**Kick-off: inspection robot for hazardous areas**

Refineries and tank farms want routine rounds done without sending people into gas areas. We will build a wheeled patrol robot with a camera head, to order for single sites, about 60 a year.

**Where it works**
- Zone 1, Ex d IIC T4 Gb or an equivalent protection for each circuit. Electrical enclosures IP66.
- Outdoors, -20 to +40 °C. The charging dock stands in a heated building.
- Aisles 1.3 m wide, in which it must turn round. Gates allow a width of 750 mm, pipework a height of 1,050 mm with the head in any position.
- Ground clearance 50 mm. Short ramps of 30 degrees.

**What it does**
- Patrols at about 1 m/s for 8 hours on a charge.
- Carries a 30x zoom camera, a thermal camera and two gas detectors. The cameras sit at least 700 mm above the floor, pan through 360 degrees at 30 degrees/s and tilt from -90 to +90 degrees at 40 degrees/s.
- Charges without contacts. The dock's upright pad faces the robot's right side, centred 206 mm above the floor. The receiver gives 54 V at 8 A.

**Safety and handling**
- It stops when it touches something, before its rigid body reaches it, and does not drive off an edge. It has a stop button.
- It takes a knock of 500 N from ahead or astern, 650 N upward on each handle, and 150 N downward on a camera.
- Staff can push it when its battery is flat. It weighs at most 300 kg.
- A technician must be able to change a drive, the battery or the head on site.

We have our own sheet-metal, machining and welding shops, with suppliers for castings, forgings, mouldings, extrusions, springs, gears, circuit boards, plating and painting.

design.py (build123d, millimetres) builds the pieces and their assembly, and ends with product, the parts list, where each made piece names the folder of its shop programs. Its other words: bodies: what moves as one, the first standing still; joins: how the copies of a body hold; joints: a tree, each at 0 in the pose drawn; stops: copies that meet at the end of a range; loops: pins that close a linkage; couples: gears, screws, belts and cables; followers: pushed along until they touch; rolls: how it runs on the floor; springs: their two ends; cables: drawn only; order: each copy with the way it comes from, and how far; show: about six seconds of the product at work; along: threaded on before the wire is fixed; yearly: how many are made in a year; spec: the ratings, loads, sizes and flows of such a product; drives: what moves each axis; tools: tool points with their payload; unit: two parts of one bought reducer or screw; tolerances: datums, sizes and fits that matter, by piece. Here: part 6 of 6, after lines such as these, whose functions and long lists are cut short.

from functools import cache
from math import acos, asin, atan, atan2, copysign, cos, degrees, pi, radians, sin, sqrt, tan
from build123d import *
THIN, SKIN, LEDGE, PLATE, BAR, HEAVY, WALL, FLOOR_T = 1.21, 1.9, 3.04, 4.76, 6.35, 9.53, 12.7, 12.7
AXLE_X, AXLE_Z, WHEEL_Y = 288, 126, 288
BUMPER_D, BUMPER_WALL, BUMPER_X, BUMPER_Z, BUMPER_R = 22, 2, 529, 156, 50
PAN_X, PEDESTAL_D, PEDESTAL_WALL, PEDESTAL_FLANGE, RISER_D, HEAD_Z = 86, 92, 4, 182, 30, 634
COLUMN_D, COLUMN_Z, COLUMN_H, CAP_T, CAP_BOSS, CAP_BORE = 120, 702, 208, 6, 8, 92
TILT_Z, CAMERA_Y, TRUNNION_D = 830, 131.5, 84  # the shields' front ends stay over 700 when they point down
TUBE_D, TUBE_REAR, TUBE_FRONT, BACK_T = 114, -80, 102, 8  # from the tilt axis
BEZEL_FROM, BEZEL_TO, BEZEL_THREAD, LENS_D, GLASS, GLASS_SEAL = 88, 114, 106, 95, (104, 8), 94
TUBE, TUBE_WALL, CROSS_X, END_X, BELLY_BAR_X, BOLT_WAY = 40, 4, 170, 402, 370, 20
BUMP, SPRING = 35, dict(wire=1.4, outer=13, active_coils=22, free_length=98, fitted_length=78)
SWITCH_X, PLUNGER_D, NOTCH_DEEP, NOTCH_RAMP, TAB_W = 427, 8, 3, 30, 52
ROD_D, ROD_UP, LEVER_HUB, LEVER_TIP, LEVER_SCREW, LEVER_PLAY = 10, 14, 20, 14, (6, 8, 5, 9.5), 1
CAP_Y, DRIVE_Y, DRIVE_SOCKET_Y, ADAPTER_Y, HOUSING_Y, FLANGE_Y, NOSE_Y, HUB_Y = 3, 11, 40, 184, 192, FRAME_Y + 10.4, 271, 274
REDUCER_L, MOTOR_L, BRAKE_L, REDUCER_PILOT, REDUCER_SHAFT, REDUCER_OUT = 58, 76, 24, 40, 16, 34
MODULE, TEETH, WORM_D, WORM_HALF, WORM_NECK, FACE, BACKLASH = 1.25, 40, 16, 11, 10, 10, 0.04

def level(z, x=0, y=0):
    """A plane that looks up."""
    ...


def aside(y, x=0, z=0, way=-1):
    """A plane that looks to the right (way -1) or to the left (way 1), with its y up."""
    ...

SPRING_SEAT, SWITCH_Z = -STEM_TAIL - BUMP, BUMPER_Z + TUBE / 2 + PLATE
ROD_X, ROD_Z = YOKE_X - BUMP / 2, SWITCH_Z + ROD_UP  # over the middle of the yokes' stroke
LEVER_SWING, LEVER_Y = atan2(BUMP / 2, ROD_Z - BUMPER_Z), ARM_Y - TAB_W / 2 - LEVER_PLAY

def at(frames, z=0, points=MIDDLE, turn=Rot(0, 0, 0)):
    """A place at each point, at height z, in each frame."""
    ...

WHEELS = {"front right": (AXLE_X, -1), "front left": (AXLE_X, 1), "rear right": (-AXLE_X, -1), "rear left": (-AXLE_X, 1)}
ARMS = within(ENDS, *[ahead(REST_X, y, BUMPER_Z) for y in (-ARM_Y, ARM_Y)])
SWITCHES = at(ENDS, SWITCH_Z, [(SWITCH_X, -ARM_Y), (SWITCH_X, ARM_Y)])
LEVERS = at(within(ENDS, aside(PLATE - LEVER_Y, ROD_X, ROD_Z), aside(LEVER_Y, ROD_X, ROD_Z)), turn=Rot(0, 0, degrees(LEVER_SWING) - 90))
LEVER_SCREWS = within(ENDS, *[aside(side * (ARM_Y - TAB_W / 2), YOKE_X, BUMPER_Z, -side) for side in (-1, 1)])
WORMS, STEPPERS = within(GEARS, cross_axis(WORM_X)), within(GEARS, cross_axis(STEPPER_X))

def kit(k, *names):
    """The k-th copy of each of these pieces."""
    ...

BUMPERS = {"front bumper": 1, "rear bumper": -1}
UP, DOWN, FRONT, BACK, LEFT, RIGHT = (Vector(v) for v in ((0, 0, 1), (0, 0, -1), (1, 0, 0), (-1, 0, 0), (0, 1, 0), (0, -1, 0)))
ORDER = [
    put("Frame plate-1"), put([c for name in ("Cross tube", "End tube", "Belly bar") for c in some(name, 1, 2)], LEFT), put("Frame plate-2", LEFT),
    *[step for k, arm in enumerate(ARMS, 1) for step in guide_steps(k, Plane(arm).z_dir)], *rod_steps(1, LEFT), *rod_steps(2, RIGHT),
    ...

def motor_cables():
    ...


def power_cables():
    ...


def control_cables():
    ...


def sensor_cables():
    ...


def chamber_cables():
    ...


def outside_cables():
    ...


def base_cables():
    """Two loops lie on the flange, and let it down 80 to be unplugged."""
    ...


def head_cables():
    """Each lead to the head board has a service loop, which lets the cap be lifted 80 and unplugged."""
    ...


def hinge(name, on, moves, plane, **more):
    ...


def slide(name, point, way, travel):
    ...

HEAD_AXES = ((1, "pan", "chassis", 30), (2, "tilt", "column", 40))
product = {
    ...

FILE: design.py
    "joints": [
        *[hinge(f"{wheel} {part}", "chassis", f"{wheel} {part}", aside(way * y, x, AXLE_Z, 1))
          for wheel, (x, way) in WHEELS.items() for part, y in (("wheel", WHEEL_Y), ("rotor", ADAPTER_Y - REDUCER_L))],
        hinge("pan", "chassis", "column", level(COLUMN_Z, PAN_X), range=[-180, 180]),
        hinge("tilt", "column", "cameras", aside(0, PAN_X, TILT_Z), range=[-90, 90]),
        *[hinge(f"{axis} {part}", on, f"{axis} {part}", Plane(places[k - 1])) for k, axis, on, _ in HEAD_AXES for part, places in (("worm", WORMS), ("rotor", STEPPERS))],
        *[slide(name, (way * END_X, 0, BUMPER_Z), BACK * way, BUMP) for name, way in BUMPERS.items()],
        *[hinge(f"{name} rod", "chassis", f"{name} rod", aside(0, way * ROD_X, ROD_Z, way), range=[0, 2 * degrees(LEVER_SWING)]) for name, way in BUMPERS.items()],
        *[slide(f"plunger {k}", tuple(place.position), UP, NOTCH_DEEP) for k, place in enumerate(SWITCHES, 1)],
    ],
    "loops": [{"between": [f"{name} rod", name], "type": "slot", "at": tuple(screw.position), "axis": (0, 1, 0), "along": tuple(Plane(lever).x_dir)}
              for name, screw, lever in zip(BUMPERS, at(LEVER_SCREWS[::2], LEVER_PLAY + PLATE / 2), LEVERS[::2])],
    "followers": [{"joint": f"plunger {k}", "between": kit(k, "Switch plunger", "Bumper arm"), "toward": -1} for k in (1, 2, 3, 4)],
    "stops": [{"joint": name, "at": end, "between": kit(2 * k - 1, *pair)} for k, name in enumerate(BUMPERS, 1)
              for end, pair in ((0, ("Arm yoke", "Rebound pad")), (BUMP, ("Bumper arm", "Switch tab")))],
    "springs": [{"copy": f"Bumper spring-{k + 1}", "from": ["chassis", tuple(seat.position)],
                 "to": [list(BUMPERS)[k // 2], tuple((seat * Pos(0, 0, SPRING["fitted_length"])).position)]} for k, seat in enumerate(at(ARMS, SPRING_SEAT))],
    "couples": [
        *[{"follows": f"{wheel} rotor", "drive": f"{wheel} wheel", "ratio": 40, "between": kit(k, "Motor rotor", "Reducer carrier"), "unit": True} for k, wheel in enumerate(WHEELS, 1)],
        *[{"follows": f"{axis} worm", "drive": axis, "ratio": TEETH, "between": kit(k, "Worm", "Worm wheel")} for k, axis, _, _ in HEAD_AXES],
        *[{"follows": f"{axis} rotor", "drive": f"{axis} worm", "between": kit(k, "Motor pulley", "Worm pulley"), "belt": f"Belt-{k}"} for k, axis, _, _ in HEAD_AXES],
    ],
    "drives": [
        *[{"joint": f"{wheel} wheel", "by": kit(k, "Motor stator", "Motor rotor"), "rated": 46, "peak": 100, "speed": 450, "brake": True} for k, wheel in enumerate(WHEELS, 1)],
        *[{"joint": axis, "by": kit(k, "Stepper", "Stepper rotor"), "rated": 5, "peak": 6.5, "speed": speed} for k, axis, _, speed in HEAD_AXES],
    ],
    "tools": [{"on": "Glass window-1", "at": (PAN_X + BEZEL_TO, -CAMERA_Y, TILT_Z), "payload_kg": 0}],
    "rolls": {"along": [1, 0, 0], "wheels": [[f"{wheel} wheel", f"Tyre-{k}"] for k, wheel in enumerate(WHEELS, 1)]},
    "cables": [*power_cables(), *motor_cables(), *control_cables(), *sensor_cables(), *chamber_cables(), *outside_cables(), *base_cables(), *head_cables()],
    "order": ORDER,
    "tolerances": {"together": [["Bearing housing", "Adapter"]]},
    "show": [{"move": {"roll": 500}, "seconds": 1.5}, {"move": {"pan": -100, "tilt": 35}, "seconds": 1.5}, {"move": {"pan": 90, "tilt": -30}, "seconds": 2},
             {"move": {"tilt": 70}, "seconds": 1}, {"move": {"pan": 0, "tilt": 0, "roll": 900}, "seconds": 1.5},
             *[{"move": dict.fromkeys(BUMPERS, stroke), "seconds": 0.4} for stroke in (BUMP, 0)]],
    # IP66 holds for box, chambers, drives, head and detectors; the shell round them only sheds rain, and drains below
    "spec": {"size": [1050, 700, None], "grams": 235000, "volts": 48, "watts": 200, "ip": 66, "run_hours": 8,
             "loads": [{"on": "Handle-1", "newtons": 650, "way": [0, 0, 1]}, {"on": "Bumper-1", "newtons": 500, "way": [-1, 0, 0]},
                       {"on": "Right camera tube-1", "newtons": 150, "way": [0, 0, -1], "at": [PAN_X, -CAMERA_Y, TILT_Z + TUBE_D / 2]},
                       {"joint": "front right wheel", "newton_metres": 100}]},
}
